**Kick-off: bench chromatograph with automatic sampling and fraction collection**

Small laboratories that purify new compounds still change samples and fractions by hand. We will build them a semi-preparative liquid chromatograph that draws its own samples, separates them and collects the fractions. Each is made to order for one laboratory with its own mix of tubes. Plan for 50 a year.

**Samples and fractions**
- One loading holds at least 250 tubes of 13, 16, 18 and 25 mm, all 150 mm long, plus two 96-well deep-well plates (127.76 x 85.48 x 44 mm).
- Any position can be sampled from or filled. While fractions are collected, the next position is reached within 0.5 s.
- Injections up to 20 mL. Payload at the sampling tip: 0.5 kg.

**Separation**
- Two solvents in a changing ratio, each up to 40 mL/min at 30 MPa, in half-hour runs.
- A bed of at least 180 mL, which the customer packs.
- Detection from 200 to 600 nm.

**Place and connections**
- A bench 2.0 m long and 0.9 m deep, with a shelf 1.25 m above it.
- At most 120 kg dry, in units of at most 60 kg.
- 230 V, 800 W. The customer's PC speaks RS-485. The laboratory's own stop circuit must be able to halt the motion.
- Solvent comes from two 2 L bottles with GL45 necks.

**Safety and environment**
- Operators load from the front while the machine is live. No driven part within reach may push with more than 140 N.
- Methanol and acetonitrile will be spilt. Leaks must be caught and reported, including the full contents of both bottles.

We have a general machine shop with sheet-metal work, welding, printing and an electronics bench. Outside we can call on foundries, moulders, extruders, finishers, and optics and motion suppliers.

## Design

## What the tubes and the bench ask for

Five tube racks and one plate rack, 100 mm apart, hold 301 tubes and two plates. The outermost positions lie 569 mm apart across and 294 mm front to back. I give the axes 625 x 325 mm. The needle needs 190 mm: raised, it clears the tubes by 46 mm; lowered, it stops 5 mm above their floor.

| Choice | Taken | Dropped, and why |
|---|---|---|
| Reaching the tubes | Arm on one rail behind the racks | Moving the racks: 600 mm of racks plus 569 mm of travel, beside 0.84 m of column and stack, fills 2.0 m before any case. A bridge needs a second rail along the front, where racks are loaded |
| Axis drive | Ball screws | Belts are accurate enough, but a screw lets the motor lie in line, so the arm stays 42 mm wide |
| Mixing | Two pumps and a mixer | One pump for 80 mL/min at the same 132 rpm needs 0.61 mL a turn, so 1,515 N on each plunger instead of 950 |
| Pump type | Two plungers in turn | A syringe pump must hold a run: 40 x 30 = 1.2 L at 30 MPa |
| Housing | Sampler, column and stacked modules | One cabinet of about 95 kg breaks the 60 kg limit |

## An arm that may touch a hand

Estimated moving masses with payload are 7.2 kg on X, 4.2 kg on Y and 0.8 kg on Z; screw and rotor load the servo like about 6, 4 and 11 kg more. I accelerate at 3 m/s², but at 1 m/s² on Z's way down, where braking must stay within 22 N.

| Axis | Screw, servo | Needed | Available, 0.9 x 2πT/lead | Limit |
|---|---|---|---|---|
| X | 12 x 10, 0.32 N m | 40 N | 181 N | 70 N |
| Y | 8 x 8, 0.32 N m | 25 N | 226 N | 70 N |
| Z | 8 x 4, 0.16 N m, brake | 43 N up, 20 N down | 226 N | 70 N up, 22 N down |

At 300, 250 and 200 mm/s the screws turn at 1,800, 1,875 and 3,000 rpm, within the servos' 3,000. Z's braking has only 2 N in hand on estimated masses; it has to be measured, and made gentler if the drive trips. Paired 688 or 625 bearings fix each motor end; the far bearing floats.

At full reach the head loads the X rail with 4.2 x 9.8 x 0.38 = 16 N m, plus the arm's own weight. Two 15 mm blocks carry it, each good for about 120 N m. The tighter spot is the 12 mm block on Y. With 120 N, a head blocked at the top of its hose stay, 0.32 m above the block, would load it with 42 N m, the offset mast included, against a catalogue 38; with 70 N it's 26. At the nozzle, 0.23 m below the block, 70 N across the arm makes 20 N m. Along the arm it makes about 18 N m of pitch and 6 N m of yaw at once, against 36 for either alone; 120 N would make 30 and 10, which is too much.

The needle, 2.5 x 1.5 mm, buckles at about π²EI/L² = 55 N over its free 244 mm with its tip held. Drive and weight press with 30 N.

## Getting 20 mL into the stream

A 23 mm syringe with a 60 mm stroke draws 24.9 mL. It fills a 25 mL loop on the Y carriage, next to the needle. The fraction valve sits directly over its nozzle on the mast's foot, so little liquid lies between them. A wash well rinses 150 mm of needle.

The syringe's carriage can push with 200 N, and 350 N at peak, so a folded guard covers the slot it runs in. The guard starts 3 mm above the tray's floor and ends 84 mm above the carriage, and leaves less than 10 mm round the barrel, too little for a finger to get that far.

## Steady flow at 30 MPa

A 6.35 mm plunger has 31.7 mm², so it takes 950 N. Two strokes of 6 mm give 0.38 mL a turn, and 132 rpm gives 50 mL/min. The cams overlap by 30 degrees: one plunger slows as the other gathers speed. Torque is 30 MPa x 0.38 mL / 2π = 1.8 N m before friction and springs. The stepper gives 1.3 N m at 400 rpm, and 3:1 in the belt makes 3.9; I rate it at 3.6. In the overlap both lobes press, so each 6201 bearing carries about 950 N.

Behind each high-pressure seal a rinsed chamber keeps salt off the plunger. One pump has two separate heads, the other a single head with two bores; chassis, drive cheeks and pistons are common.

## A column the customer packs

A 25 mm bore and a 423 mm bed hold 207 mL. The tube is 38 mm across. Hoop stress is 86 MPa at the spanner flats, but the 30 mm gland under the thread root is weaker: 30 x (18.1² + 15²)/(18.1² - 15²) = 162 MPa. Annealed 316 yields at about 205 MPa, which leaves 205/162 = 1.27 where 1.5 is usual. So the tube is duplex steel 1.4462 with 450 MPa, and 450/162 = 2.8.

## Light and leaks kept apart

A stepper turns the concave grating directly. Wavelength follows 1,575 nm x sin(turn), so 600 nm needs 22 of its 30 degrees. An order filter swings in above 370 nm. The flow cell sits outside the optical box, in a hooded bay with a drained pan and a leak sensor.

## What fifty a year allows

That volume favours laser cutting, folding and machining. I accept tools for the extrusions, because a hollow beam 817 mm long can't be milled from solid, and for the silicone keys.

| Pieces | Material | Process and what it asks |
|---|---|---|
| Base, tray, rack sheets | 304 | Laser, brake; hardened clinch nuts in base and plate shelf |
| Sampler covers, syringe guard, ribs | 5052; deck rib 304 | Laser, brake; ribs spot-welded |
| Uprights, gantry plates | 6061 | Laser from plate, jig drilling |
| X beam, Y and Z channels | 6063 | Extruded; rail seats milled |
| Bearing blocks, sliders, cam housings | 6061 | Milled |
| Heads, wash blocks, column | 316; column tube 1.4462 | Milled or turned |
| Camshafts | 42CrMo4 | Turned, milled, hardened, ground |
| Manifolds | PPS-GF40 | Milled |
| Rack guides, nests, drip pan | Acetal | Milled |
| Module cases, bottle tray | DC01 | Laser, brake, coating |
| Fascias | PETG | Printed face down, painted |

Bought: servos, steppers, rails, screws, bearings, valves, seals, sapphire plungers, check valves, optics, supplies and glassware.

## Lines that follow the arm

A chain behind the wall feeds the arm. A hose arches to the mast with 860 mm above the cover; the far corner needs 822. Its 30 MPa lines are PEEK, because they flex. Sampler electronics lie under a deck lid, behind a service hatch.

## Building and service

Base, uprights and beam come first, then the X axis, wall and tray. The Y and Z slides are built on the bench. Dowel holes are reamed through both pieces once these are aligned and tightened. The wires are connected before the lid and rear cover close. The syringe guard's four screws also hold the syringe drive: to change the syringe, hold the drive through the hatch, take the guard off and put two of the screws back first. On the pumps, the head comes off in front of the panel, and the wash block follows through the panel's window.

## Check against the brief

- **Capacity:** met, 301 tubes where 250 are asked, and two plates; needle and nozzle both reach every position.
- **Next position in 0.5 s:** met by calculation if the racks are filled in a winding order; the longest hop, 71 mm from one plate to the other, takes 71/250 + 0.083 = 0.37 s. Settling to be tested.
- **Injection, payload:** the syringe draws 24.9 mL, enough for 20. That all 20 stay in the 25 mL loop isn't shown: sample runs ahead in the middle of the tube and can leave at the far end. The loss has to be measured, and may call for a longer loop. Payload met: with 0.5 kg, Z needs 43 N of its 70.
- **Push below 140 N:** met at a steady push. X, Y and Z's upstroke are limited to 70 N each, 70 x √3 = 121 N together, where 120 N each would make 170 N on X and Y alone; impact to be tested. By calculation it's too hard: X at full speed would hit a trapped hand, about 75 N/mm stiff, with 0.3 x √(13.2 x 75,000) = 300 N. The syringe carriage runs behind its guard. Two more things are missed. Blocked both ways at the hose stay, the Y block bears 26 N m of roll, 0.32 x 70 = 22 N m of pitch and 70 x (0.07 + 0.035) = 7 N m of yaw at once, 26/38 + 22/36 + 7/36 = 1.5 times its rating, so the Y slider needs a second block behind the first. That takes the 46 mm that the buffer fills, so slider, nut and end stop have to be laid out anew. And the needle can still prick a hand, so the racks need a screen whose switch raises the needle and holds it up while the screen is open, and slows the axes until an impact too stays below 140 N; its shape, hinge and switch and that speed have to be worked out.
- **Flow and pressure:** met by calculation at the pumps, 50 mL/min each without a break in a run. At 80 mL/min of water the 0.5 mm PEEK lines take about 10 MPa of the pressure before the column. The column's gland has a margin of 2.8 by calculation; the column still needs a pressure test.
- **Bed:** met, 207 mL against 180.
- **200 to 600 nm:** range met; sensitivity to be tested.
- **Bench:** met, about 1.75 x 0.84 m on 2.0 x 0.9 m. The hose rises highest, to about 1.13 m under the shelf's 1.25 m, with the head straight in front of its fixed end.
- **Mass:** estimated 95 kg of the 120 allowed, the sampler about 50 of 60, before the screen and the common tray are added; to be weighed.
- **230 V, 800 W:** met by calculation. The supplies could draw (350 + 3 x 150)/0.88 = 909 W from the mains, but their loads don't fill them. At 70 N and full speed the axes give 70 x (0.3 + 0.25 + 0.2) = 53 W, for which their drives take about 90 W; valves, syringe, wash pump and electronics add about 80 W. Each pump takes about 110 W, 50 W of it at the cam, and the detector about 90 W, half of it for the lamp. That makes 170 + 2 x 110 + 90 = 480 W, or 480/0.88 = 545 W from the mains, to be measured.
- **RS-485, GL45 bottles:** met; one bus runs from the PC through sampler and pumps to the detector, and both 2 L bottles have GL45 necks.
- **Stop circuit:** met; an open loop stops the three servos and the syringe. A relay on each board also takes the enable from the pumps' drives and the 24 V from the valves, wash pump and rinse pumps, which would otherwise run on. A spare pair in the RS-485 cable carries the loop from the sampler to the stack.
- **Leaks:** partly missed. Sampler, detector and bottle tray catch and report theirs. The bottle tray holds 4.1 L; its sensor sits on a welded block, so that the floor needs no hole, and reports through the detector. Its lead drops straight to a hole in the detector's rear wall, where splashed solvent could follow it in to the mains, so it still needs a loop that hangs below the hole. Pumps, mixer and column have neither pan nor sensor. Column and stack need a common tray under them that holds at least 4 L, with a sensor too; how the lines on the bench cross its rim has to be worked out.
- **Solvent splashes:** to be tested on the painted PETG. Acetonitrile attacks PETG, so only the paint protects it; if the paint lets solvent through, the fascias must be made of polypropylene.
- **50 a year:** processes suit it; not costed.

The model that follows lacks the second Y block, the screen, the common tray and the loop in the bottle tray's sensor lead. It can't be released without them.

design.py (build123d, millimetres) builds the pieces and their assembly, and ends with product, the parts list, where each made piece names the folder of its shop programs. Its other words: bodies: what moves as one, the first standing still; joins: how the copies of a body hold; joints: a tree, each at 0 in the pose drawn; couples: gears, screws, belts and cables; followers: pushed along until they touch; springs: their two ends; cables: drawn only; order: each copy with the way it comes from, and how far; show: about six seconds of the product at work; beside: lies by the product; yearly: how many are made in a year; spec: the ratings, loads, sizes and flows of such a product; drives: what moves each axis; tools: tool points with their payload; tolerances: datums, sizes and fits that matter, by piece. Part 1 of 6:

FILE: design.py
"""Semi-preparative liquid chromatograph: XYZ sampler and fraction collector, column on its tripod, two pumps, detector and bottle tray."""
import math
from collections import defaultdict
from contextlib import contextmanager

from build123d import *


# ------------------------------------------------------------------ stock and threads
FOIL, THIN, SHEET, THICK, CHEEK_T, STRIP = 0.38, 1.21, 1.52, 1.9, 2.66, 3.04  # sheet gauges
PLATE_S, PLATE, PLATE_L = 6.35, 7.94, 9.53  # aluminium plate
BEND_R = {THIN: 1.5, SHEET: 2, THICK: 2.5, CHEEK_T: 3.5}
SEAM = 0.2  # gap at a folded corner
UNF10, UNF14 = 4.83, 6.35  # 10-32 high-pressure port, 1/4-28 low-pressure port
PITCH = {3: 0.5, 4: 0.7, 5: 0.8, 6: 1, 8: 1.25, 10: 1.5, UNF10: 0.794, UNF14: 0.907}
PORT_DEPTH, PORT_SCREWED = {UNF10: 4.5, UNF14: 6.5}, {UNF10: 3.8, UNF14: 5}  # full thread, and what the fitting takes of it; the core ends two pitches deeper
CONE_D, CONE_ANGLE, PILOT_D, PILOT_L, PASSAGE = (3.2, 2), 40, 1.65, 1.5, 1  # 10-32 coned port for 1/16 inch tube, which stops on the pilot's floor
CLEAR = {3: 3.4, 4: 4.5, 5: 5.5, 6: 6.6, 8: 9}
CLINCH = {3: (4.2, 6.3, 1.5), 4: (5.4, 7.9, 2)}  # self-clinching nuts: hole, body, height
LEAD_IN, LUG_T, SPACER_L, DOWEL = 0.4, 1.5, 7, (3, 12)
RAMP = math.tan(math.radians(30))  # of the lead-ins for what is set down by hand, and of the needle's ferrule


def grid(first, second):
    return [(a, b) for a in first for b in second]


def square(side, at=(0, 0)):
    return grid((at[0] - side / 2, at[0] + side / 2), (at[1] - side / 2, at[1] + side / 2))


def about(middle, size):
    return middle - size / 2, middle + size / 2


def row(count, pitch, middle=0):
    return [middle + (k - (count - 1) / 2) * pitch for k in range(count)]


def polar(r, angle):
    return r * math.cos(math.radians(angle)), r * math.sin(math.radians(angle))


# ------------------------------------------------------------------ sampler: case
WIDTH, FOOT_H, DECK, RIM = 860, 20, 120, 140
DEPTH, WALL_Y = 658, 420
WALL_IN, WALL_TOP = WALL_Y + SHEET, 612
TRAY, TRAY_Z, FLOOR_Z = ((0, WIDTH), (0, WALL_Y - 0.5)), DECK + THIN, FOOT_H + THICK
SLOT_X, SLOT_Z = (78, 824), 537
FEET = grid((45, WIDTH - 45), (45, DEPTH - 45))
FLOOR_SCREWS = grid(row(4, 170, DEPTH / 2), [FOOT_H + 12])
WALL_SCREWS = grid(row(5, 140, 514), [460])
CHEEK_SCREWS = grid([DEPTH - 12], row(3, 200, 365))
SKIRT_SCREWS = grid(row(3, 380, WIDTH / 2), [DECK - 14])
SWITCH_AT, SWITCH_CUT = (43, 90), (22, 28)
LAMPS = grid(row(4, 31, 152), [100])
FAN, FAN_HOLES = 60, 50
INLET_CUT, INLET_HOLES = (28, 32), 40  # IEC 60320 C14 inlet with fuse drawer
BASE_FAN, BASE_INLET, BASE_SOCKETS, BASE_STOP = (260, 68), (120, 66), grid(about(705, 30), [66]), (650, 66)  # rear wall of the base
DECK_WAYS = [(130, 540), (600, 631)]  # cable grommets
DECK_LID_X, DECK_LID_Y, DECK_LID_LAP = (158, 726), (433, 611), 14  # over the board and all terminals, behind the hatch
DECK_LID_SCREWS = grid(row(3, DECK_LID_X[1] / 2 - DECK_LID_X[0] / 2 - 7, sum(DECK_LID_X) / 2), (DECK_LID_Y[0] + 7, DECK_LID_Y[1] - 7))
TOP_LIP = 22  # of the top cover
HAT_W, HAT_BRIM = 22, 14  # section of both ribs
DECK_RIB_X, DECK_RIB_Y, DECK_RIB_H = (8, WIDTH - 8), 365, 18  # under the deck, just behind the racks
TOP_RIB_Y, TOP_RIB_H = 448, 12  # under the top cover's free edge
TOP_RIB_X = (24, WIDTH - 24)  # it leaves room to press the clinch nuts in
TOP_SIDE_SCREWS, TOP_REAR_SCREWS = grid((WALL_Y + 25, DEPTH - 25), [WALL_TOP - 14]), grid(row(4, 250, WIDTH / 2), [WALL_TOP - 14])
LINE_WAY, SYRINGE_WAY, LEAK_WAY = (620, 175), (120, 388), (270, 180)  # holes for the lines in both cheeks and in the wall
DRAIN_AT, DRAIN_D, DRAIN_WALL, TRAY_CORNER = (50, 330), 10, 1, 3
DRAIN_DROP, DRAIN_R, DRAIN_BEND, DRAIN_RUN = 20, 20, 87, 56  # one tube, falling all the way out through the base's left wall
DRAIN_WAY, DRAIN_HOSE, TRAY_SHIFT = (DRAIN_AT[1], 80), 12, 40  # the tray is set down that far to the right, and slid home
ELBOW_KNEE, ELBOW_NUT = 10, 17  # from a tube's end in the elbow to its corner, and to the nut's face
SUPPLY_AT, SUPPLY_SIZE, SUPPLY_HOLES = (312, 405), (215, 115, 30), (150, 50)
DRIVES_AT, DRIVE_SIZE, DRIVE_HOLES = grid(row(3, 95, 560), [430]), (76, 118, 34), 100
BOARD_AT, BOARD_SIZE, BOARD_T, STANDOFF = (315, 535), (200, 100), 1.6, 10
BOARD_HOLES = grid(about(0, BOARD_SIZE[0] - 10), about(0, BOARD_SIZE[1] - 10)) + [(-12, -20), (0, 16)]
BOARD_PLUGS = {**{name: (x, 42) for name, x in (("power", -81), ("syringe", -62), ("injector", -44), ("selector", -26), ("valve", -11), ("wash", -1), ("fan", 9), ("stop", 21), ("X drive", 38), ("Y drive", 58), ("Z drive", 78))},
               **{name: (x, -42) for name, x in (("lamps", -78), ("leak", -50), ("syringe home", -37), ("X home", -24), ("Y home", -11), ("Z home", 2), ("data 1", 62), ("data 2", 76))}}
EARTH_AT, BASE_EARTH = (70, 560), (172, 60)  # on the bottom cover and the base's rear wall
HATCH_X, HATCH_Z, HATCH_LAP = (50, 770), (150, 520), 16  # service opening behind the X axis and the syringe drive
HATCH_SCREWS = grid(row(3, HATCH_X[1] / 2 - HATCH_X[0] / 2 - 7, sum(HATCH_X) / 2), (HATCH_Z[0] + 7, HATCH_Z[1] - 7))

# ------------------------------------------------------------------ sampler: racks and wash bay
RACK_PITCH, RACK_W, RACK_L, RACK_Y, RACK_Z, RACK_H = 100, 95, 330, 177, 143, 145
RACKS_X, GUIDES_X = row(6, RACK_PITCH, 542), row(7, RACK_PITCH, 542)
RACK_WINDOWS = [(77, (117, 138)), (73, (55.5, 75)), (73, (9.5, 34.5))]
SHELF_Z, SHELF_W, SHELF_LIP = (53, 113), 92, 14
GUIDE_W, GUIDE_RIB, GUIDE_STOP, GUIDE_NOTCH, GUIDE_SCREWS = 28, 4, 6, 5, grid([0], about(0, 280))
GUIDE_ROOM, RIB_L, RIB_LEAD, STOP_LEAD = RACK_L + 0.6, RACK_L - 70, 1.7, 3  # a rack slides home from 2 aside and 3 along
RACK_KEY_AT, RACK_KEY, RACK_KEY_PROUD, RACK_NOTCH = (3.5, 150), (4, 20), 8, (5.5, 12)  # a rack turned round stands on this pin
LEAK_AT = (100, 4.5)  # the leak sensor on the first guide's side, just over the tray's floor
TUBES = {96: (13, 150), 75: (16, 150), 70: (18, 150), 30: (25, 150)}
TUBE_SPOTS = {96: grid(row(6, 15), row(16, 19.5)), 75: grid(row(5, 18), row(15, 21)), 30: grid(row(3, 30), row(10, 31.5)),
              70: [(x, y + 21.5 * (k % 2 - 0.5) / 2) for k, x in enumerate(row(5, 17.5)) for y in row(14, 21.5)]}
RACK_KINDS = [96, 75, 70, 30, 30]
WELL_PLATE, WELL_PLATES_Y = (85.48, 127.76, 44), (-85, 85)  # ANSI/SLAS microplate footprint
NEST, NEST_H, NEST_BAR, NEST_ARM, NEST_R, NEST_LEAD = (86, 128.3), 5, 11, 15, 3, 2  # each plate lies between two nests
NEST_SCREWS = grid(about(0, 64), [NEST[1] / 2 + 6.5])
CAN, CANS_AT, CAN_TURN = (146, 125, 213), [(98, 84), (106, 213)], -8
CAN_NECK = (-8, 58, 247)  # offset, diameter, height
POST_AT, POST_D, POST_TOP = (187, 398), 30, 536
POST_TIE, POST_WASHER = 420, 1  # the post is tied to the wall at that height
WELL_AT, WELL_W, WELL_Z = (229, 348), 23, (154, 320)
WELL_BORE, WELL_PORTS, BRACKET_Z = [(0, -3)], (170, 312), 205  # fed at the foot and full to the overflow, it washes 150 of the needle
OVERFLOW_HOSE, OVERFLOW_BORE, CONNECTOR_L = 6, 4, 16  # the overflow takes the syringe's flush by gravity
WELL_SCREWS = grid(about(0, 16), [BRACKET_Z])

# ------------------------------------------------------------------ sampler: X axis
X_TRAVEL, X_LEAD, X_BUFFER = 625, 10, 8
AXIS_FORCE, NEEDLE_FORCE = 70, 22  # N; resistors on the sampler board limit the servos' torque, and Z's further while it goes down
UPRIGHT_X = 12
BEAM_X, BEAM_Y, BEAM_Z = (UPRIGHT_X + PLATE_L, WIDTH - UPRIGHT_X - PLATE_L), (WALL_IN, WALL_IN + 40), (432, 512)
BEAM_PORTS = grid((BEAM_Y[0] + 9, BEAM_Y[1] - 7), (BEAM_Z[0] + 7, BEAM_Z[1] - 7))
UPRIGHT_SCREWS = (440, 520, 600)
X_RAIL, X_RAIL_Y = (72, 832), WALL_IN + 20
X_RAIL_W, X_SHOULDER = 15, 2  # the rail lies against a milled shoulder
X_RAIL_HOLES = row(13, 60, sum(X_RAIL) / 2)
X_BLOCKS, X_BLOCK_HOLES = (107, 171), 26  # HGH15 blocks
ROOT_Z = BEAM_Z[1] + 28
X_SCREW_AT, X_BEARINGS, X_BEARING_W = (500, 515), (116, 818), 20
X_FLOAT = 1  # the far bearing stands that far off the floor of its seat
X_BEARING_SCREWS, X_BEARING_FOOT = (474, 485), 12
X_BEARING_PINS = grid(about(X_BEARING_W / 2, 12), [sum(X_BEARING_SCREWS) / 2])  # reamed through the foot into the beam
X_NUT, X_NUT_HOLES = (153, 183), 32
X_NUT_SCREWS = grid((X_NUT[0] + 8, X_NUT[1] - 6), about(X_SCREW_AT[0], 34))
X_SENSOR, X_SENSOR_OFF = (X_NUT[0] + 9, 481), 18  # on the beam's back; the nut block passes 1 over its face and switches it 9 before the end
CHAIN_SHELF_X, CHAIN_SHELF_Z = (230, 810), 462
CHAIN_SHELF_SCREWS = grid(row(4, 170, sum(CHAIN_SHELF_X) / 2), [445])
CHAIN_END, HOSE_END, CHAIN_END_HOLES, CHAIN_D, HOSE_D = 20, 26, 18, 18, 28
CHAIN_FIXED, CHAIN_MOVING, HOSE_FIXED = (330, 609), (150, 609), (510, 636, 495)

# ------------------------------------------------------------------ sampler: the slide that Y and Z share (x across, y from the motor end, z up from its foot)
SLIDE_W, SLIDE_FLOOR, SLIDE_WALL, SLIDE_COVER, SLIDE_TOP = 42, 6, 37, 41, 47
SCREW_Z, BLOCK_Z = 29, SLIDE_FLOOR + 13  # inside of the slides
Y_LENGTH, Y_TRAVEL, Y_LEAD, Y_SLIDER, Y_MOUNT = 450, 325, 8, 92, 83
Z_LENGTH, Z_TRAVEL, Z_LEAD, Z_SLIDER, Z_MOUNT = 325, 190, 4, 52, 58
BUFFERS = {"Y": (46, 6), "Z": (6.5, 54)}  # at the motor's end and the far end; each stops the slider before anything else meets
SLIM_BUFFER = (16, 10)  # at the motor's end it passes between the screw heads to the nut's flange
RAIL_START, RAIL_PITCH, BLOCK_HOLES = 25, 25, 20  # MGN12H guide
RAIL_SEAT, SLIDE_BED, SLIDE_PINS = (-7, 6), SLIDE_FLOOR + 1, [(-10.5, 20), (10.5, 68)]  # the rail lies against the +x wall of a milled seat; two dowels place the slide
SLIDER_L, NUT_HOLES, EAR_HOLES = 50, 23, grid(about(0, 34.5), about(0, 36))
TONGUE, HEAD_L, CAP_L, MOUNT_X = 16, 12, 10, about(0, 20)
CAP_SCREWS = grid(about(0, 35.5), (5, 17))
SERVO, SERVO_PILOT, SERVO_L, BRAKE_SERVO_L, SERVO_SHAFT = 40, 30, 70, 105, 20  # 40 mm servo flange
SERVO_HOLES = [polar(23, 45), polar(23, 225)]
HOUSING_L, SPIGOT, SEAT_D, BEARING_W = 40, 2, 16, 5
CLAMP_GAP = 0.4  # the housing stays off its block, so that the spigot clamps two bearings that are 0.12 narrow each
MOTOR_FACE = -HEAD_L - HOUSING_L
SENSOR_AT = {"Y": (66, 29), "Z": (25, 29)}  # along and up the side of a slide; Z's switches 6 under the top of the stroke
SENSOR_GAP = 2  # a spacer keeps each sensor that far from the passing slider
ARM_X, ARM_ROOT, ARM_Z = 162, 475, ROOT_Z + PLATE
ROOT_X = about(ARM_X, 60)  # the root plate stays clear of the slot's end with the buffer squeezed
ROOT_SCREWS = [[(ARM_X + x, ARM_ROOT - y) for x in MOUNT_X] for y in (TONGUE / 2, Y_MOUNT)]
ROOT_PINS = [(ARM_X - x, ARM_ROOT - y) for x, y in SLIDE_PINS]
TABLE_Y, TABLE_Z = ARM_ROOT - Y_SLIDER, ARM_Z + SLIDE_TOP
MAST_X, MAST_Y, MAST_FOOT = 233, 407, 338
MAST_TOP = MAST_FOOT + STRIP + CAP_L + Z_LENGTH
MAST_SCREWS = [[(MAST_X + x, MAST_TOP - y) for x in MOUNT_X] for y in (TONGUE / 2, Z_MOUNT)]
MAST_PLATE_SCREWS = grid((153, 187), [MAST_Y + PLATE / 2])
MAST_PINS = [(MAST_X - x, MAST_TOP - y) for x, y in SLIDE_PINS]
CLEAT_X, CLEAT_W = (146, 196), 23  # braces the mast plate on the carriage plate
CLEAT_FACE_SCREWS, CLEAT_FOOT_SCREWS = grid(row(4, 12.5, sum(CLEAT_X) / 2), [TABLE_Z + PLATE + 17]), grid(about(sum(CLEAT_X) / 2, 25), [MAST_Y - 17])
HOSE_TOP = (MAST_X - 4, 868)
HOLDER_Y, HOLDER_Z = MAST_Y - SLIDE_TOP, MAST_TOP - Z_SLIDER
NEEDLE_AT, NEEDLE_D, NEEDLE_BORE, NEEDLE_TIP = (209, 345), 2.5, 1.5, 340
FERRULE_D, FERRULE_RIM, FERRULE_SEAT = 4.8, 1.2, 4  # flangeless ferrule for a 1/4-28 flat-floored port
UNION_W, UNION_Z, UNION_SCREWS = 20, (HOLDER_Z - 12, HOLDER_Z + 33), grid([NEEDLE_AT[0] - 6], (HOLDER_Z - 4, HOLDER_Z + 10))
OUTLET_AT, OUTLET_SCREWS = (242, 345), about(0, 18)
INJECTOR_AT, INJECTOR_D, INJECTOR_L = (178, 657), 34, 33
LOOP_D, LOOP_TILT, LOOP_PORTS = 66, 35, 18
LOOP_CORE = 35
NEMA17, NEMA17_HOLES, NEMA17_PILOT = 42, 31, 22
NEMA23, NEMA23_HOLES, NEMA23_PILOT = 57, 47.14, 38.1

# ------------------------------------------------------------------ sampler: syringe drive and wash pump
SYRINGE_X, SYRINGE_Y, SYRINGE_STROKE, SELECTOR_Z = 58, 402, 60, 385
SYRINGE_WINDOW = ((28, 88), (160, 405))
SYRINGE_BACK, SYRINGE_LEAD = WALL_IN + PLATE, 2
SYRINGE_PLATE_SCREWS = grid((32, 92), (147, 416))
SYRINGE_GUARD = about(SYRINGE_X, 36), (384, WALL_Y - SHEET), (TRAY_Z + 3, 350)  # it keeps fingers from the carriage
SYRINGE_BRIMS = (24, 100), (RIM + 1, 424)
SYRINGE_RAIL_X, SYRINGE_RAIL, SYRINGE_SCREW_Y = 81, (165, 290), 465
SYRINGE_ARM, SYRINGE_SHELF_Z = (236, 266), 164
SYRINGE_SHELF_SCREWS = grid((36, 54), [SYRINGE_SHELF_Z + PLATE / 2])
SYRINGE_SENSOR = (SYRINGE_X, SYRINGE_ARM[1] + 18)
BARREL_Z, BARREL_D, BARREL_BORE = (280, 372), 28, 23  # 25 mL in 60 mm
WASH_PUMP_AT, WASH_PUMP_HOLES = (131, 173), about(0, 48)

# ------------------------------------------------------------------ column and tripod
COLUMN_AT, COLUMN_TURN = (1062, 60), -6
COLUMN_D, COLUMN_BORE, COLUMN_Z, COLUMN_THREAD = 38, 25, (146, 588), 22
COLUMN_CAP_D, COLUMN_CAP_AF, COLUMN_CAP_L, COLUMN_CAP_ROOM, COLUMN_CROWN = 52, 46, 40, 30, (44, 4)
FRIT_D, FRIT_T, GLAND_D, GLAND_L = 27, 3.2, 30, 9.7  # frit, seal and the distributor's spigot lie in a gland in the tube's end
DISTRIBUTOR_SPIGOT, DISTRIBUTOR_L, DISTRIBUTOR_Z, STAR = 7, 20.5, FRIT_T - GLAND_L, (23, 1.7, 0.4)
GLAND_RING, GLAND_GROOVE = (26, 2), (2, 4.65)  # O-ring, squeezed by a fifth
COLLAR_D, COLLAR_Z, BUSH_D, BUSH_H, BUSH_SEAT, BUSH_PLAY = 92, (335, 377), 79, 16, 54, 0.06  # the caps pass through the collar
COLLAR_SCREW, BUSH_SCREW, BUSH_EAR, BUSH_GAP = [(0, COLLAR_Z[1] - BUSH_H / 2)], (26, BUSH_H / 2), 8, 0.6
LEG_D, LEG_R, LEG_ANGLE, LEG_SPOT, LEG_SCREWED, TRIPOD_FOOT = 11, 38, 15.5, 3, 12, 20
LEG_L = (COLLAR_Z[0] - TRIPOD_FOOT) / math.cos(math.radians(LEG_ANGLE)) + LEG_SPOT - 8

# ------------------------------------------------------------------ stack (x from its middle, y from the bezel's front, z from a case's underside)
STACK_AT, STACK_TURN = (1429, -60), -13
CASE_W, CASE_H, CASE_FOOT, CASE_FRONT, CASE_BACK = 370, 202, 15, 36, 420
SKIN = THIN  # of a case's cover, on which the modules above stand
CASE_FEET = grid(about(0, 270), (85, 375))
CASE_SCREWS = grid((CASE_FRONT + 12, CASE_BACK - 12), (60, 146))
BEZEL_X, BEZEL_TILT, PANEL_Y, SHELL = (-185, -12), 6, 24, 3
BEZEL_SCREWS, PANEL_SCREWS = grid((-150, -47), (10, 195)), grid((14, 168), (48, 195))
DOOR_T = 4.2  # the detector's panel is pulled off by a corner
HOLLOW_Y = 31.5  # lines run down inside the front panels and out under the case
KEYPAD_W, KEYPAD_Y, KEYPAD_BACK = 153, (25, 190), -10  # the keypad's sizes lie in the bezel's face, from the middle of its lower edge
DISPLAY_WINDOW, DISPLAY_MOUTH, DISPLAY_Y = (102, 25), (134, 35), 165
DISPLAY_SCREWS = grid(about(0, 136), [DISPLAY_Y])
NUMBER_KEYS, MENU_KEYS, RUN_KEY = grid(row(3, 38, -1.5), row(4, 15, 66.5)), [*grid(row(4, 25, 15.5), [129]), (53, 112)], (-52.5, 125)
NUMBER_KEY, MENU_KEY, RUN_KEY_D, MAT_T = (33, 11.5), (22, 10), 22, 3.5
WEB_T, WEB_W = 0.4, 2  # the web that folds round each key
KEY_LAMPS = grid(row(3, 15, -0.5), [113])
KEY_BOARD, KEY_BOARD_SCREWS = ((-70, 70), (30, 144)), [*grid(about(0, 128), (37, 74)), (-64, 103), (-29, 103), (28, 103), (64, 139.5), (-35, 139.5)]
CASE_FAN, CASE_INLET, CASE_SWITCH, CASE_SOCKETS = (50, 95), (-130, 90), (-130, 132), grid(about(-50, 30), [90])  # rear wall; the fan blows on the pump's motor or the lamp house
RINSE_PUMP_AT = (135, 110)  # on each pump's rear wall, with its tube outside the case
MIXER_AT = (130, 165)  # on the rear wall's wet side, where a leaking fitting drips clear of mains, sockets and fan
CASE_SUPPLY_AT, CASE_SUPPLY_SIZE, CASE_SUPPLY_HOLES = (-115, 270), (97, 159, 30), (40, 78)
CASE_BOARD_AT, CASE_BOARD_SIZE, CASE_EARTH, PUMP_DRIVE_AT = (-98, 125), (110, 110), (-90, 390), (60, 330)
CASE_BOARD_HOLES = grid(about(0, CASE_BOARD_SIZE[0] - 10), about(0, CASE_BOARD_SIZE[1] - 10))
CASE_PLUGS = {**{name: (x, 47) for name, x in (("power", -39), ("fan", -25), ("lamp", -15), ("aux", -5), ("drive", 8), ("data 1", 22), ("data 2", 35))},
              **{name: (47, y) for name, y in (("encoder", 31), ("pressure", 14), ("sample", -6), ("reference", -22))},
              **{name: (x, -47) for name, x in (("keys", -24), ("display", 6), ("index", 22), ("leak", 35))}}
KEY_PLUG = (10, 93)
BOTTLE_TRAY, BOTTLE_TRAY_H, BOTTLE_TRAY_KNEE, BOTTLE_TRAY_LEAN = (about(0, CASE_W), (12, CASE_BACK)), 96, 70, 14
TRAY_SENSOR, TRAY_LEAD = (60, 360), (30, 165)  # the bottle tray's leak sensor, and its lead's way through the detector's rear wall
BOTTLE_TRAY_TIGHT, RINSE_AT, RINSE_SIZE = 36, (-10, 350), (76, 88)  # welded that high, it holds both bottles' 4 L; the seal wash's bottle
BOTTLES_AT, BOTTLE_D, BOTTLE_H, BOTTLE_NECK = grid((-86, 70), [125]), 128, 278, 45  # GL45

# ------------------------------------------------------------------ pumps: the twin-head one above, the single-head one below
PUMP_X, PUMP_Z, HEAD_Y, PORT_Y = 53, 102, (-16, 20), 2
SPACING = {"twin": 50, "single": 27}
HEAD_SIZE = {"twin": (47, 56), "single": (68, 46)}
HEAD_BORES = {"twin": [(0, 0)], "single": grid(about(0, SPACING["single"]), [0])}
HEAD_SCREWS = {"twin": [(15, 19), (-15, -19)], "single": grid(about(0, 54), about(0, 32))}
HEADS_X = {"twin": about(0, SPACING["twin"]), "single": [0]}
MANIFOLD_W, TEE_AT, PURGE_AT = {"twin": 74, "single": 53}, {"twin": (120, 142), "single": (110, 132)}, (155, 105)
STEM_BORE, STEM_L, STEM_RING, STEM_GROOVE, STEM_NECK, STEM_LOCK = 6, 8.7, (3.5, 1.5), (5.8, 7.8), 4.4, 3  # each inlet's stem seals by an O-ring, and a set screw in its neck locks it
STEM_MOUTH, STEM_MOUTH_L = 7, 4.7  # wider than the O-ring, which so passes the set screw's hole uncut
GALLERY_Z, INLET_BORE, INLET_REACH = -13.5, 2.4, 25  # the feed tube and its ferrule bottom on the port's floor round this bore
PLUNGER_D, SEAL_D, SEAL_L, PISTON_D, ROLLER_D, ROLLER_W = 6.35, 11, 4, 20, 16, 12  # 0.38 mL a turn, 950 N at 30 MPa
CARTRIDGE_SEAT, CARTRIDGE_L, HOLDER_L, HOLDER_PORT = 18, 10, 21, 9
CAM_Y, CAM_THROW, CAM_PITCH_R, LOBE_W, JOURNAL, CAM_BEARING = 128, 3, 20, 10, 12, (32, 10)
CAM_OVERLAP = 30  # degrees in which one plunger slows as the other gathers speed, so that the flow is steady
CAM_RELIEF = 15.4  # root of the round groove beside each lobe, against cracks in the quench
ROLLER_Y = CAM_Y - CAM_PITCH_R
CRANKCASE_W, CRANKCASE_Y, CRANKCASE_H = 104, (38, 152), 48
PISTON_L, PISTON_NOSE, PISTON_KEY = 35, 41, 19
PISTON_BUSH, PISTON_BUSHES_Y, SPRING_D = (22, 15), (67, 96), 18  # a lined bush before and behind the key pin takes the 95 N of side load
PLUNGER_HEAD, PLUNGER_SEAT, PLUNGER_L, PLUNGER_PLAY = (8.5, 4), PISTON_NOSE - 9.5, 74.5, 0.03  # the plunger floats 0.25 sideways in the piston
HEAD_PILOT, HEAD_PILOT_L, WASH_PILOT_L, SPRING_CUP, SEAL_WASHER = 16, 2, 8, 3, 1.5  # spigots centre the head on the wash block, and that in the bushes' bore
WASH_SCREWS, WASH_SCREW_Y = {"twin": [(-x, z) for x, z in HEAD_SCREWS["twin"]], "single": grid([0], about(0, 32))}, 28  # they catch five turns before the springs press
WASH_PORT_Y, BARB_L = 30, 9  # the barbs are sunk flush, so that a wash block comes out through the panel's window
CHEEK_SCREWS_AT = grid((CAM_Y - 17, CAM_Y + 17), about(PUMP_Z, 36))
CHEEK_FEET, CHEEK_FOOT_X = (115, 225), 15
BELT_CENTRES, BELT_PITCH, BELT_SET, PULLEY_TEETH, PULLEY_X = 80, 3, 4, (60, 20), (-23, -5)  # HTD 3M, 285 long; the motor slides to tension it
PULLEY_HUBS, PULLEY_SCREW, INDEX_FLAG = (30, 17), 15.5, 16  # the cam pulley's long set screw is the index sensor's flag
INDEX_AT = (CAM_Y, PUMP_Z - INDEX_FLAG - 21.5)
PURGE_SEAT, PURGE_PORTS = 19, (((0, 1, 0), 17), ((-1, 0, 0), 17), ((0, -1, 0), 20.5))
PURGE_BORE, PURGE_RING, PURGE_GROOVE = 5.5, (3, 1.5), (3.6, 5.6)  # the ring rides in the stem, squeezed by a fifth, and stays in the reamed bore for four turns
PURGE_TAPPED, PURGE_THREAD = 7.5, (12, 22)  # M8 x 1 in the body, and along the needle from its seat
PURGE_D, PURGE_L, PURGE_SCREWS, TEE_D, TEE_Y = 40, 38, about(0, 28), 24, (-8, CASE_FRONT)
TEE_PORTS = [(way, TEE_Y[1] - PORT_Y) for way, _ in PURGE_PORTS]

# ------------------------------------------------------------------ detector (optics from the middle of their box, beam at z = 0)
OPTICS_AT, OPTICS_SIZE, OPTICS_Z, OPTICS_WALL = (85, 205, 85), (130, 150), (-24, 16), 8
PILLARS, LID_SCREWS = grid(about(0, 96), about(0, 116)), grid(about(0, 122), about(0, 120))
LAMP_X, MIRROR_AT, GRATING_AT, SPLITTER_AT = -35, (-35, -35), (20, 35), (20, -46)
FILTER_AT, FILTER_SCREWS, SLIT_Y, GRATING_TURN = (LAMP_X + 12, 50), grid(about(0, 11), [0]), 25, -10
LAMP_SCREWS = [(-16.5, -16.5), (16.5, 16.5)]
LAMP_HOUSE, LAMP_HOUSE_SCREWS, LAMP_FINS, INSULATOR_T = 44, [(-16, -20), (16, -20)], (20, 34), 5
SLIT_W, POST_GROOVE, POST_PINS, POST_PIN = 1.2, 2.1, grid([0], about(0, 9)), (2, 10)
LENS_D, LENS_R, LENS_T = 12.6, 9.2, 4.3  # it images the lamp's arc on the slit
GRATING_SIZE, GRATING_R, CELL_BORE = (20, 3, 12), 138, 1.6  # the grating images the slit into the cell, whose bore is the exit slit: a band of 8 nm
SPLITTER_T, DIODE_SEAT, BAFFLE_GAP = 1, 4, (14, 6)
REFERENCE_Y = SPLITTER_AT[1] - (POST_GROOVE - SPLITTER_T) / math.sqrt(2)  # a bore like the cell's, at the same focus, gives the reference diode the same band
ENTRY_CORNER, SPLITTER_CORNER, BAFFLE = (-9, 12), (0, -19), 4  # baffles part the lamp's light and the diodes from the grating's room
CELL_D, CELL_L, CELL_SCREWS, LIGHT_PATH, GASKET_T, GASKET_FREE = 34, 24, about(0, 24), 4, 0.25, 0.3
CELL_FEED = 1.7  # the eluent enters beside one window and leaves beside the other, this far off the axis
LAMP_SUPPLY_AT, LAMP_SUPPLY_SIZE = (-20, 330), (60, 110, 35)
BAY_X, BAY_Y, BAY_Z, BAY_WAY = (54, 156), (CASE_FRONT + 2, OPTICS_AT[1] - OPTICS_SIZE[1] / 2), (42.5, 143), (80, 110)  # the cell's wet bay, behind the panel
HOOD_SCREWS, PAN_SCREWS, PAN_Z, PAN_FLOOR = grid((-15, 52), [0]), grid(about(sum(BAY_X) / 2, 80), [28.5]), (24, 42), 33
PAN_DRAIN, PAN_SENSOR, CELL_LINES_X, PANEL_PEGS = (110, 110), (78, 110), (99, 111), grid((35, 147), [175])

# ================================================================== features
ADD, CUT = Mode.ADD, Mode.SUBTRACT
WAY = {"x": Vector(1, 0, 0), "y": Vector(0, 1, 0), "z": Vector(0, 0, 1)}
MIDDLE = [(0, 0)]


def spot(axis, level, at=(0, 0)):
    """The point at that level of an axis; at: its two other coordinates, in the order x, y, z."""
    return Vector(*{"x": (level, *at), "y": (at[0], level, at[1]), "z": (*at, level)}[axis])


def across(axis, level):
    return {"x": Plane.YZ, "y": Plane.XZ, "z": Plane.XY}[axis].offset(-level if axis == "y" else level)


def prism(axis, span, corners, mode=ADD):
    """Extrudes an outline of corners (a, b) or (a, b, radius)."""
    with BuildSketch(across(axis, span[0])) as outline:
        Polygon(*[c[:2] for c in corners], align=None)
        for c in corners:
            if len(c) > 2 and c[2]:
                fillet(outline.vertices().sort_by_distance((*c[:2], 0))[0], c[2])
    extrude(outline.sketch, span[1] - span[0], WAY[axis], mode=mode)


def block(x, y, z, r=0, axis="z", mode=ADD):
    """A block between two sizes on each axis; r rounds the edges along one of them."""
    span, a, b = {"x": (x, y, z), "y": (y, x, z), "z": (z, x, y)}[axis]
    prism(axis, span, [(a[0], b[0], r), (a[1], b[0], r), (a[1], b[1], r), (a[0], b[1], r)], mode)


def shapes(axis, span, spots, draw, mode=ADD):
    """Extrudes a pattern of one sketched shape."""
    with BuildSketch(across(axis, span[0])) as pattern:
        with Locations(*spots):
            draw()
    extrude(pattern.sketch, span[1] - span[0], WAY[axis], mode=mode)


def rounds(axis, d, span, spots=MIDDLE, mode=ADD):
    shapes(axis, span, spots, lambda: Circle(d / 2), mode)


def hexagon(axis, flats, span, mode=ADD):
    shapes(axis, span, MIDDLE, lambda: RegularPolygon(flats / 2, 6, major_radius=False), mode)


def turned(profile, mode=ADD):
    """Revolves a half section of corners (diameter, z) or (diameter, z, radius) about z."""
    with BuildSketch(Plane.XZ) as section:
        Polygon(*[(c[0] / 2, c[1]) for c in profile], align=None)
        for c in profile:
            if len(c) > 2:
                fillet(section.vertices().sort_by_distance((c[0] / 2, c[1], 0))[0], c[2])
    revolve(section.sketch, Axis.Z, mode=mode)


def ring(outer, inner, span, mode=ADD):
    turned([(inner, span[0]), (outer, span[0]), (outer, span[1]), (inner, span[1])], mode)


def folded(axis, span, line, t):
    """Sheet of thickness t that lies to the left of a line, bent at its corners."""
    points, r = [Vector(*p) for p in line], BEND_R[t]
    ways = [(b - a).normalized() for a, b in zip(points, points[1:])]
    near, far = [], []
    for p, before, after in zip(points, [ways[0], *ways], [*ways, ways[-1]]):
        turn = before.cross(after).Z
        q = p + Vector(-before.Y - after.Y, before.X + after.X) * (t / (1 + before.dot(after)))
        radii = (0, 0) if abs(turn) < 1e-6 else (r + t, r) if turn > 0 else (r, r + t)
        near.append((p.X, p.Y, radii[0]))
        far.append((q.X, q.Y, radii[1]))
    prism(axis, span, near + far[::-1])


def inset(span, by):
    return span[0] + by, span[1] - by


def flat_of(span, t):
    """What stays flat between two bends."""
    return inset(span, BEND_R[t] + t)


def shifted(spots, by):
    return [(a + by[0], b + by[1]) for a, b in spots]


def hole(axis, d, span, spots=MIDDLE, kind="through", pitch=None, frame=Location()):
    """Holes from the first level to the second. kind: through, point (blind, as drilled), flat (counterbore), sink (countersunk for a screw of size d),
    tap (blind), tap flat (a port with a flat floor), tap through, fit (a blind H7 seat), fit through, cone (a steel ferrule's seat),
    ream (a blind sealing bore), flare (a pointed seat or lead-in) or fine (a passage drilled on from a floor)."""
    depth, p = abs(span[1] - span[0]), pitch or PITCH.get(d, 0)
    core = round(d - p, 1)
    side = {"through": lambda: [(d, 0), (d, depth), (0, depth)],
            "flat": lambda: [(d, 0), (d, depth), (0, depth)],
            "ream": lambda: [(d, 0), (d, depth), (0, depth)],
            "point": lambda: [(d, 0), (d, depth), (0, depth + 0.18 * d)],
            "fine": lambda: [(d, 0), (d, depth), (0, depth + 0.18 * d)],
            "cone": lambda: [(d, 0), (CONE_D[1], depth), (0, depth)],
            "flare": lambda: [(d, 0), (0, depth)],
            "sink": lambda: [(2.24 * d + 0.1, 0), (CLEAR[d], (2.24 * d + 0.1 - CLEAR[d]) / 2), (CLEAR[d], depth), (0, depth)],
            "tap": lambda: [(d, 0), (d, depth), (core, depth), (core, depth + 3 * p), (0, depth + 3 * p + 0.18 * core)],
            "tap flat": lambda: [(d, 0), (d, depth), (core, depth), (core, depth + 2 * p), (0, depth + 2 * p)],
            "tap through": lambda: [(d, 0), (d, depth), (0, depth)],
            "fit": lambda: [(d + 2 * LEAD_IN, 0), (d, LEAD_IN), (d, depth), (0, depth)],
            "fit through": lambda: [(d + 2 * LEAD_IN, 0), (d, LEAD_IN), (d, depth), (0, depth)]}[kind]()
    cutter = Solid.revolve(Face(Wire.make_polygon([(0, 0, 0), *[(dia / 2, 0, z) for dia, z in side]])), 360, Axis.Z)
    way = WAY[axis] * math.copysign(1, span[1] - span[0])
    add([frame * Plane(spot(axis, span[0], s), z_dir=way).location * cutter for s in spots], mode=CUT)


def port(axis, d, face, way, spots=MIDDLE):
    """A 1/4-28 port with its flat floor, or a 10-32 port with the cone that swages the ferrule and the pilot that takes the tube."""
    hole(axis, d, (face, face + way * PORT_DEPTH[d]), spots, "tap flat")
    if d == UNF10:
        floor = face + way * port_floor(d)
        hole(axis, PILOT_D, (floor, face + way * tube_stop()), spots, "flat")
        hole(axis, CONE_D[0], (floor, face + way * cone_depth(CONE_D[1])), spots, "cone")


def port_floor(d):
    return PORT_DEPTH[d] + 2 * PITCH[d]


def cone_depth(d):
    """How deep in a 10-32 port its cone has that diameter."""
    return port_floor(UNF10) + (CONE_D[0] - d) / 2 / math.tan(math.radians(CONE_ANGLE / 2))


def tube_stop():
    return cone_depth(CONE_D[1]) + PILOT_L


def ring_groove(stem, bore, o_ring, span):
    """Half section of a stem's groove, in which the bore squeezes the O-ring by a fifth."""
    root = bore - 1.6 * o_ring[1]
    return [(stem, span[0]), (root, span[0]), (root, span[1]), (stem, span[1])]


def port_end(d, bore=0):
    """Half section of a fitting from its tip, which seals on the port's floor or in its cone, to the end of its thread."""
    nose, tip = round(d - PITCH[d] - 0.3, 1), CONE_D[1] + 0.2
    seal = [(bore, -cone_depth(tip)), (tip, -cone_depth(tip)), (nose, -cone_depth(nose))] if d == UNF10 else [(bore, -port_floor(d)), (nose, -port_floor(d))]
    return [*seal, (nose, -PORT_SCREWED[d]), (d, -PORT_SCREWED[d]), (d, 1)]


# ================================================================== standard parts
def make_screw(head, d, length):
    """ISO 4762 cap, ISO 7380 button, ISO 7045 pan, ISO 10642 countersunk, ISO 4026 set and pan-head tapping screws."""
    tip = [(0, -length), (0.77 * d, -length), (d, 0.12 * d - length)]
    wide = {3: 5.5, 4: 7, 5: 8.5, 6: 10, 8: 13}.get(d)
    top, side, key = {"Cap": (d, lambda: [(d, 0), (wide, 0), (wide, 0.9 * d), (wide - 0.2 * d, d)], {3: 2.5, 4: 3, 5: 4, 6: 5, 8: 6}),
                      "Button": (0.55 * d, lambda: [(d, 0), (1.9 * d, 0), (1.9 * d, 0.08 * d), (1.7 * d, 0.24 * d), (0.8 * d, 0.55 * d)], {3: 2, 4: 2.5, 5: 3}),
                      "Pan": (3.1, lambda: [(d, 0), (8, 0), (8, 1.7), (6.2, 2.5), (3.6, 3.1)], {4: 2.5}),
                      "Countersunk": (0, lambda: [(d, -0.62 * d), (2.24 * d, 0)], {3: 2, 4: 2.5}),
                      "Set": (0, lambda: [(d, 0)], {3: 1.5, 4: 2, 5: 2.5, 6: 3}),
                      "Tapping": (2.4, lambda: [(d, 0), (5.5, 0), (5.5, 1.4), (3.6, 2.4)], {2.9: 2})}[head]
    with BuildPart() as screw:
        turned([*tip, *side(), (0, top)])
        hexagon("z", key[d], (top - 0.36 * d, top), CUT)
    return screw.part


def make_ring(outer, inner, length):
    """A bearing ring, washer, seal, standoff or roller."""
    with BuildPart() as part:
        ring(outer, inner, (0, length))
    return part.part


def make_clinch_nut(d):
    shank, body, height = CLINCH[d]
    with BuildPart() as nut:
        turned([(d, -0.9), (shank, -0.9), (shank, 0), (body, 0), (body, height), (d, height)])
    return nut.part


def make_pin(d, length):
    with BuildPart() as pin:
        turned([(0, 0), (0.8 * d, 0), (d, 0.1 * d), (d, length - 0.1 * d), (0.8 * d, length), (0, length)])
    return pin.part


def make_nut():
    with BuildPart() as nut:
        hexagon("z", 7, (0, 3.2))
        hole("z", 4, (0, 3.2))
    return nut.part


def make_insert():
    with BuildPart() as insert:
        ring(4, 3, (-4, 0))
    return insert.part


def make_o_ring(bore, cord):
    with BuildPart() as seal:
        Torus((bore + cord) / 2, cord / 2)
    return seal.part


def make_e_clip():
    with BuildPart() as clip:
        ring(11, 5, (0, 0.7))
        block((0, 6), about(0, 4.2), (0, 0.7), mode=CUT)
    return clip.part


def make_earth_lug():
    """Ring terminal on its toothed washer."""
    with BuildPart() as lug:
        ring(8.5, 4.3, (0, LUG_T))
        block((3, 8), about(0, 4), (0.7, LUG_T))
        block((7, 13), about(0, 4), (0.7, 4.7), 1.8, "x")
    return lug.part


def make_foot(d, height, stud=True):
    """Rubber foot, with an M4 stud or to stick on."""
    with BuildPart() as foot:
        turned([(0, -height), (d - 3, -height, 3), (d, 0), *([(4, 0), (4, 6), (0, 6)] if stud else [(0, 0)])])
    return foot.part


def make_grommet(d, bore, t):
    with BuildPart() as grommet:
        turned([(bore, 2), (d + 6, 2, 1), (d + 6, 0), (d, 0), (d, -t), (1.1 * d, -t), (d, -t - 2), (bore, -t - 2)])
    return grommet.part


def make_unit(size, holes):
    """A cased supply or drive with M4 holes in its underside and a terminal block at its +y end."""
    with BuildPart() as unit:
        block(about(0, size[0]), about(0, size[1]), (0, size[2]), 1.5)
        block(about(0, size[0] - 12), (size[1] / 2 - 12, size[1] / 2), (14, size[2]), mode=CUT)
        shapes("z", (size[2] - 1, size[2]), grid([0], row(7, 9, -8)), lambda: SlotOverall(size[0] - 24, 4), CUT)
        hole("z", 4, (0, 7), holes, "flat")
    return unit.part


def make_fan():
    with BuildPart() as fan:
        block(about(0, FAN), about(0, FAN), (0, 25), 4)
        rounds("z", FAN - 3, (0, 25), mode=CUT)
        rounds("z", 26, (1, 24))
        for k in range(7):
            with Locations(Rot(0, 0, k * 360 / 7) * Pos(20.5, 0, 12) * Rot(35, 0, 0)):
                Box(17, 14, 1)
        hole("z", 4, (0, 25), square(FAN_HOLES))
    return fan.part


def make_inlet():
    with BuildPart() as inlet:
        block(about(0, 50), about(0, 36), (0, 3), 4)
        block(about(0, INLET_CUT[0] - 0.4), about(0, INLET_CUT[1] - 0.4), (-28, 0), 1)
        prism("z", (-14, 3), [(-12, -3), (12, -3), (12, 8), (7, 13), (-7, 13), (-12, 8)], CUT)
        shapes("z", (-14, -1), [(-7, 3), (7, 3), (0, 7)], lambda: Rectangle(2, 4))
        hole("z", 3.4, (3, 0), grid(about(0, INLET_HOLES), [0]))
    return inlet.part


def barbs(width):
    """Two sprung catches that snap behind a panel."""
    for side in (1, -1):
        edge = side * width / 2
        prism("y", about(0, 6), [(edge, -THICK - 0.05), (edge + 0.5 * side, -THICK - 0.05), (edge, -8)])
        block(sorted((edge - 1 * side, edge - 2 * side)), about(0, 8), (-12, -1), mode=CUT)


def make_socket():
    """Socket that snaps into a 20 mm square."""
    with BuildPart() as socket:
        block(about(0, 24), about(0, 24), (0, 2), 2)
        block(about(0, 20), about(0, 20), (-26, 0))
        barbs(20)
        block(about(0, 12), about(0, 9), (-12, 2), mode=CUT)
    return socket.part


def make_rocker_switch():
    with BuildPart() as switch:
        block(about(0, 26), about(0, 31), (0, 2), 1.5)
        block(about(0, SWITCH_CUT[0]), about(0, SWITCH_CUT[1]), (-24, 0))
        barbs(SWITCH_CUT[0])
        prism("x", about(0, 19), [(-11, 2), (11, 2), (11, 8), (0, 4), (-11, 3)])
    return switch.part


def make_lamp():
    with BuildPart() as lamp:
        turned([(4, -16), (6, -16), (6, -6), (6.6, -THICK - 0.05), (6, -THICK - 0.05), (6, 0), (8.5, 0), (7.5, 2), (5, 2), (5, 4.4, 2.2), (0, 4.4), (0, 0), (4, 0)])
    return lamp.part


def make_sensor():
    """Flat inductive sensor; its face is at the +x end."""
    with BuildPart() as sensor:
        block((-6, 17), about(0, 8), (0, 7), 1)
        hole("z", 3.2, (7, 0))
    return sensor.part


def make_chain_end(size):
    """End link of a cable chain or hose, open along y, on two M3 screws."""
    with BuildPart() as end:
        block(about(0, size), about(0, 30), (0, size), 3, "y")
        block(about(0, size - 4), about(0, 30), (5, size - 2), 2, "y", CUT)
        hole("z", 3, (0, 5), grid([0], about(0, CHAIN_END_HOLES)))
    return end.part


def make_fitting(d, head, length):
    """Tube nut with its ferrule, in a port that opens at z = 0."""
    bore = 2 if d == UNF14 else 1.6
    with BuildPart() as fitting:
        turned([*port_end(d, bore), (head, 1), (head, length), (bore, length)])
        hexagon("z", head, (length - 5, length))
        hole("z", bore, (length, 0))
    return fitting.part


def make_barb():
    """M5 barb for soft tube, in a port that opens at z = 0."""
    with BuildPart() as barb:
        turned([(0, -4), (5, -4), (5, 0), (2.6, 0), (2.6, 6), (3.2, 6), (2.4, BARB_L), (0, BARB_L)])
        hexagon("z", 7, (0, 3))
        hole("z", 1.6, (BARB_L, -4))
    return barb.part


def make_stepper(side, length, pilot, holes, thread, shaft):
    """Stator of a stepper motor; its face is z = 0."""
    with BuildPart() as motor:
        block(about(0, side), about(0, side), (-length, 0), 4)
        rounds("z", pilot - 0.05, (0, 1.6))
        hole("z", shaft + 0.1, (1.6, 4 - length), kind="flat")
        rounds("z", pilot + 0.4, (7.9 - length, -7.9), mode=CUT)
        hole("z", thread, (0, -8), square(holes), "flat")
    return motor.part


def make_shaft(d, span, flat=0, rotor=0):
    """A motor's shaft, with a flat of that length and a rotor of that diameter."""
    with BuildPart() as shaft:
        turned([(0, span[0]), (d, span[0]), (d, span[1] - 0.4), (d - 0.8, span[1]), (0, span[1])])
        if rotor:
            rounds("z", rotor, (span[0] + 3.8, -8))
        if flat:
            block((d / 2 - 0.5, d), about(0, d), (span[1] - flat, span[1]), mode=CUT)
    return shaft.part


def make_servo(length):
    with BuildPart() as servo:
        block(about(0, SERVO), about(0, SERVO), (-length, 0), 3)
        shapes("z", (-length, -4), SERVO_HOLES, lambda: Rectangle(9.5, 9.5), CUT)
        rounds("z", SERVO_PILOT - 0.03, (0, 2.5))
        block(about(0, 14), (SERVO / 2, SERVO / 2 + 6), (4 - length, 22 - length), 2, "y")
        hole("z", 8.1, (2.5, 6 - length), kind="flat")
        hole("z", CLEAR[4], (0, -4), SERVO_HOLES)
    return servo.part


def make_coupling(bore):
    with BuildPart() as coupling:
        turned([(8, 0), (19, 0), (19, 7), (16, 7), (16, 15), (19, 15), (19, 22), (bore, 22), (bore, 11), (8, 11)])
    return coupling.part


def make_lock_nut(d):
    with BuildPart() as nut:
        turned([(d, 0), (d + 2.5, 0), (d + 2.5, -1), (12, -1), (12, -8), (d, -8)])
        shapes("z", (-8, -3), grid(about(0, 12.5), [0]), lambda: Rectangle(2, 12), CUT)
    return nut.part


def make_ball_screw(d, journal, end, length):
    """Ball screw with machined ends; the shoulder at the motor end is z = 0."""
    collar = journal + 2.4
    with BuildPart() as screw:
        turned([(0, -30), (end, -30), (end, -19), (journal, -19), (journal, 0), (collar, 0), (collar, 1), (d, 2), (d, length - 2), (collar, length - 1), (collar, length), (journal, length), (journal, length + BEARING_W), (0, length + BEARING_W)])
    return screw.part

def make_screw_nut(d, body, length, flange, holes, size):
    """Flanged nut of a ball or lead screw; the flange bears on z = 0."""
    with BuildPart() as nut:
        rounds("z", holes + 2 * size + 1, (-flange, 0))
        block(about(0, 60), about(0, body + 1), (-flange, 0), mode=Mode.INTERSECT)
        rounds("z", body - 0.04, (0, length))
        hole("z", d + 0.1, (length, -flange))
        hole("z", CLEAR[size], (0, -flange), grid(about(0, holes), [0]))
    return nut.part


def make_rail(width, height, length, holes, size):
    """Profile rail along y."""
    w, groove = width / 2, height - 3
    with BuildPart() as rail:
        prism("y", (0, length), [(-w, 0), (w, 0), (w, groove - 1), (w - 1, groove), (w, groove + 1), (w, height), (-w, height), (-w, groove + 1), (1 - w, groove), (-w, groove - 1)])
        hole("z", size + 0.5, (height, 0), grid([0], holes))
        hole("z", 1.5 * size + 1.5, (height, height - size - 1.5), grid([0], holes), "flat")
    return rail.part


def make_guide_block(size, gap, rail, holes, thread, depth):
    """Ball block on its rail, whose foot is z = 0."""
    w, groove = rail[0] / 2 + 0.05, rail[1] - 3
    with BuildPart() as guide:
        block(about(0, size[0]), about(0, size[1]), (gap, size[2]), 1, "y")
        prism("y", about(0, size[1]), [(-w, 0), (w, 0), (w, groove - 1), (w - 1, groove), (w, groove + 1), (w, rail[1] + 0.05), (-w, rail[1] + 0.05), (-w, groove + 1), (1 - w, groove), (-w, groove - 1)], CUT)
        hole("z", thread, (size[2], size[2] - depth), square(holes), "flat")
    return guide.part


def rail_holes(length):
    return row(round(length / RAIL_PITCH), RAIL_PITCH, length / 2)


def make_plug(d, length):
    """Seals under its collar, which bears on z = 0."""
    with BuildPart() as plug:
        turned([(0, length), (d, length), (d, 0), (d + 4, 0), (d + 4, -2), (0, -2)])
        hexagon("z", d / 2, (-2, 2), CUT)
    return plug.part


# ================================================================== sampler: case
def vents(axis, span, at):
    """A fan's slots and its four screw holes."""
    shapes(axis, span, grid([at[0]], row(5, 8, at[1])), lambda: SlotOverall(FAN - 14, 5), CUT)
    hole(axis, CLEAR[4], span, square(FAN_HOLES, at))


def rear_openings(span, inlet, sockets):
    block(about(inlet[0], INLET_CUT[0]), span, about(inlet[1], INLET_CUT[1]), 1, "y", CUT)
    hole("y", CLINCH[3][0], span, grid(about(inlet[0], INLET_HOLES), [inlet[1]]))
    shapes("y", span, sockets, lambda: Rectangle(20, 20), CUT)


def guide_screws():
    return [s for x in GUIDES_X for s in shifted(GUIDE_SCREWS, (x, RACK_Y))]


def upright_screws():
    return grid((UPRIGHT_X + PLATE_L / 2, WIDTH - UPRIGHT_X - PLATE_L / 2), UPRIGHT_SCREWS)


def make_base():
    t, x, y = THICK, (0, WIDTH), (0, DEPTH)
    walls, deck, rear = (FOOT_H, DECK - BEND_R[t] - t - 1), (DECK, DECK - t), (DEPTH, DEPTH - t)
    with BuildPart() as base:
        folded("x", flat_of(x, t), [(DEPTH, FOOT_H), (DEPTH, DECK), (0, DECK), (0, FOOT_H)], t)
        folded("y", flat_of(y, t), [(WIDTH, FOOT_H), (WIDTH, DECK), (0, DECK), (0, FOOT_H)], t)
        for span in ((0, t), rear):  # the walls close up to a narrow seam at each corner
            block(x, span, walls)
        for span in ((0, t), (WIDTH - t, WIDTH)):
            block(span, inset(y, t + SEAM), walls)
            hole("x", CLEAR[4], span, FLOOR_SCREWS)
        block(about(SWITCH_AT[0], SWITCH_CUT[0]), (0, t), about(SWITCH_AT[1], SWITCH_CUT[1]), mode=CUT)
        hole("y", 6, (0, t), LAMPS)
        vents("y", rear, BASE_FAN)
        rear_openings(rear, BASE_INLET, [*BASE_SOCKETS, BASE_STOP])
        hole("x", DRAIN_D + 4, (0, t), [DRAIN_WAY])
        hole("y", CLINCH[4][0], rear, SKIRT_SCREWS)
        hole("y", CLEAR[4], rear, [BASE_EARTH])
        hole("z", CLINCH[4][0], deck, guide_screws())
        hole("z", CLEAR[5], deck, upright_screws())
        hole("z", CLEAR[8], deck, [POST_AT])
        hole("z", 30, deck, DECK_WAYS)
        block((12, DRAIN_AT[0] + TRAY_SHIFT + DRAIN_D), about(DRAIN_AT[1], DRAIN_D + 8), deck, 3, mode=CUT)
        block(inset(DECK_LID_X, DECK_LID_LAP), inset(DECK_LID_Y, DECK_LID_LAP), deck, 8, mode=CUT)
        hole("z", CLINCH[3][0], deck, DECK_LID_SCREWS)
    return base.part


def make_deck_lid():
    z = (DECK, DECK + SHEET)
    with BuildPart() as lid:
        block(DECK_LID_X, DECK_LID_Y, z, 5)
        hole("z", CLEAR[3], z, DECK_LID_SCREWS)
    return lid.part


def supply_screws():
    return shifted(grid(about(0, SUPPLY_HOLES[0]), about(0, SUPPLY_HOLES[1])), SUPPLY_AT)


def drive_screws():
    return [(x, y + dy) for x, y in DRIVES_AT for dy in about(0, DRIVE_HOLES)]


def make_bottom_cover():
    t, x, y, floor = THICK, inset((0, WIDTH), THICK), inset((0, DEPTH), THICK + 0.5), (FOOT_H, FLOOR_Z)
    with BuildPart() as cover:
        folded("y", flat_of(y, t), [(x[0], FOOT_H + 20), (x[0], FOOT_H), (x[1], FOOT_H), (x[1], FOOT_H + 20)], t)
        folded("x", flat_of(x, t), [(y[0], FOOT_H + 15), (y[0], FOOT_H), (y[1], FOOT_H), (y[1], FOOT_H + 15)], t)
        for span in ((x[0], x[0] + t), (x[1], x[1] - t)):
            hole("x", CLINCH[4][0], span, FLOOR_SCREWS)
        hole("z", CLINCH[4][0], floor, FEET)
        hole("z", CLEAR[4], floor, [*supply_screws(), *drive_screws(), EARTH_AT])
        hole("z", 4.2, floor, shifted(BOARD_HOLES, BOARD_AT))
        hole("z", 11, floor, [POST_AT])  # for the key to the wash post's screw; too small for a finger
        shapes("z", floor, grid([740], row(12, 12, 220)), lambda: SlotOverall(90, 5), CUT)
    return cover.part


def corners_of(x, y):
    """Where a tray's four corner bars stand."""
    return grid(inset(x, TRAY_CORNER / 2), inset(y, TRAY_CORNER / 2))


def make_tray():
    """A bar welded into each corner and the welded drain make it tight."""
    t, (x, y), floor = THIN, TRAY, (TRAY_Z, DECK)
    with BuildPart() as tray:
        folded("x", inset(x, TRAY_CORNER), [(y[0], RIM), (y[0], DECK), (y[1], DECK), (y[1], RIM)], t)
        folded("y", inset(y, TRAY_CORNER), [(x[0], RIM), (x[0], DECK), (x[1], DECK), (x[1], RIM)], t)
        hole("z", CLEAR[4], floor, guide_screws())
        hole("z", CLEAR[8], floor, [POST_AT])
        hole("z", DRAIN_D + 0.1, floor, [DRAIN_AT])
    return tray.part


def make_tray_corner(height=RIM - DECK):
    with BuildPart() as corner:
        block(about(0, TRAY_CORNER), about(0, TRAY_CORNER), (0, height))
    return corner.part


def drain_end():
    """The drain's outer end, seen from its mouth; the waste runs toward -z."""
    return Pos(-DRAIN_R, 0, -DRAIN_DROP) * Rot(0, DRAIN_BEND, 0) * Pos(DRAIN_R, 0, -DRAIN_RUN)


def make_drain():
    """Its mouth, z = 0, is welded flush into the tray's floor; it has no joint inside the base."""
    with BuildPart() as drain:
        with BuildLine(Plane.XZ) as path:
            Line((0, 0), (0, -DRAIN_DROP))
            knee = CenterArc((-DRAIN_R, -DRAIN_DROP), DRAIN_R, 0, -DRAIN_BEND)
            PolarLine(knee @ 1, DRAIN_RUN, -90 - DRAIN_BEND)
        with BuildSketch() as section:
            Circle(DRAIN_D / 2)
            Circle(DRAIN_D / 2 - DRAIN_WALL, mode=CUT)
        sweep(section.sketch, path.line)
    return drain.part


def make_drain_elbow():
    """Compression elbow: the drain stops at z = 0, and the hose leaves along +y."""
    knee = [(0, -ELBOW_KNEE)]
    with BuildPart() as elbow:
        block(about(0, 16), about(0, 16), about(-ELBOW_KNEE, 16), 2, "x")
        for axis, stop, at, d in (("z", 0, MIDDLE, DRAIN_D), ("y", ELBOW_KNEE, knee, DRAIN_HOSE)):
            rounds(axis, 15, (stop - ELBOW_KNEE, stop + 4), at)
            shapes(axis, (stop + 4, stop + ELBOW_NUT), at, lambda: RegularPolygon(9.5, 6, major_radius=False))
            hole(axis, d, (stop + ELBOW_NUT, stop), at, "flat")
            hole(axis, DRAIN_D - 2 * DRAIN_WALL, (stop, stop - ELBOW_KNEE - 3), at, "point")
    return elbow.part
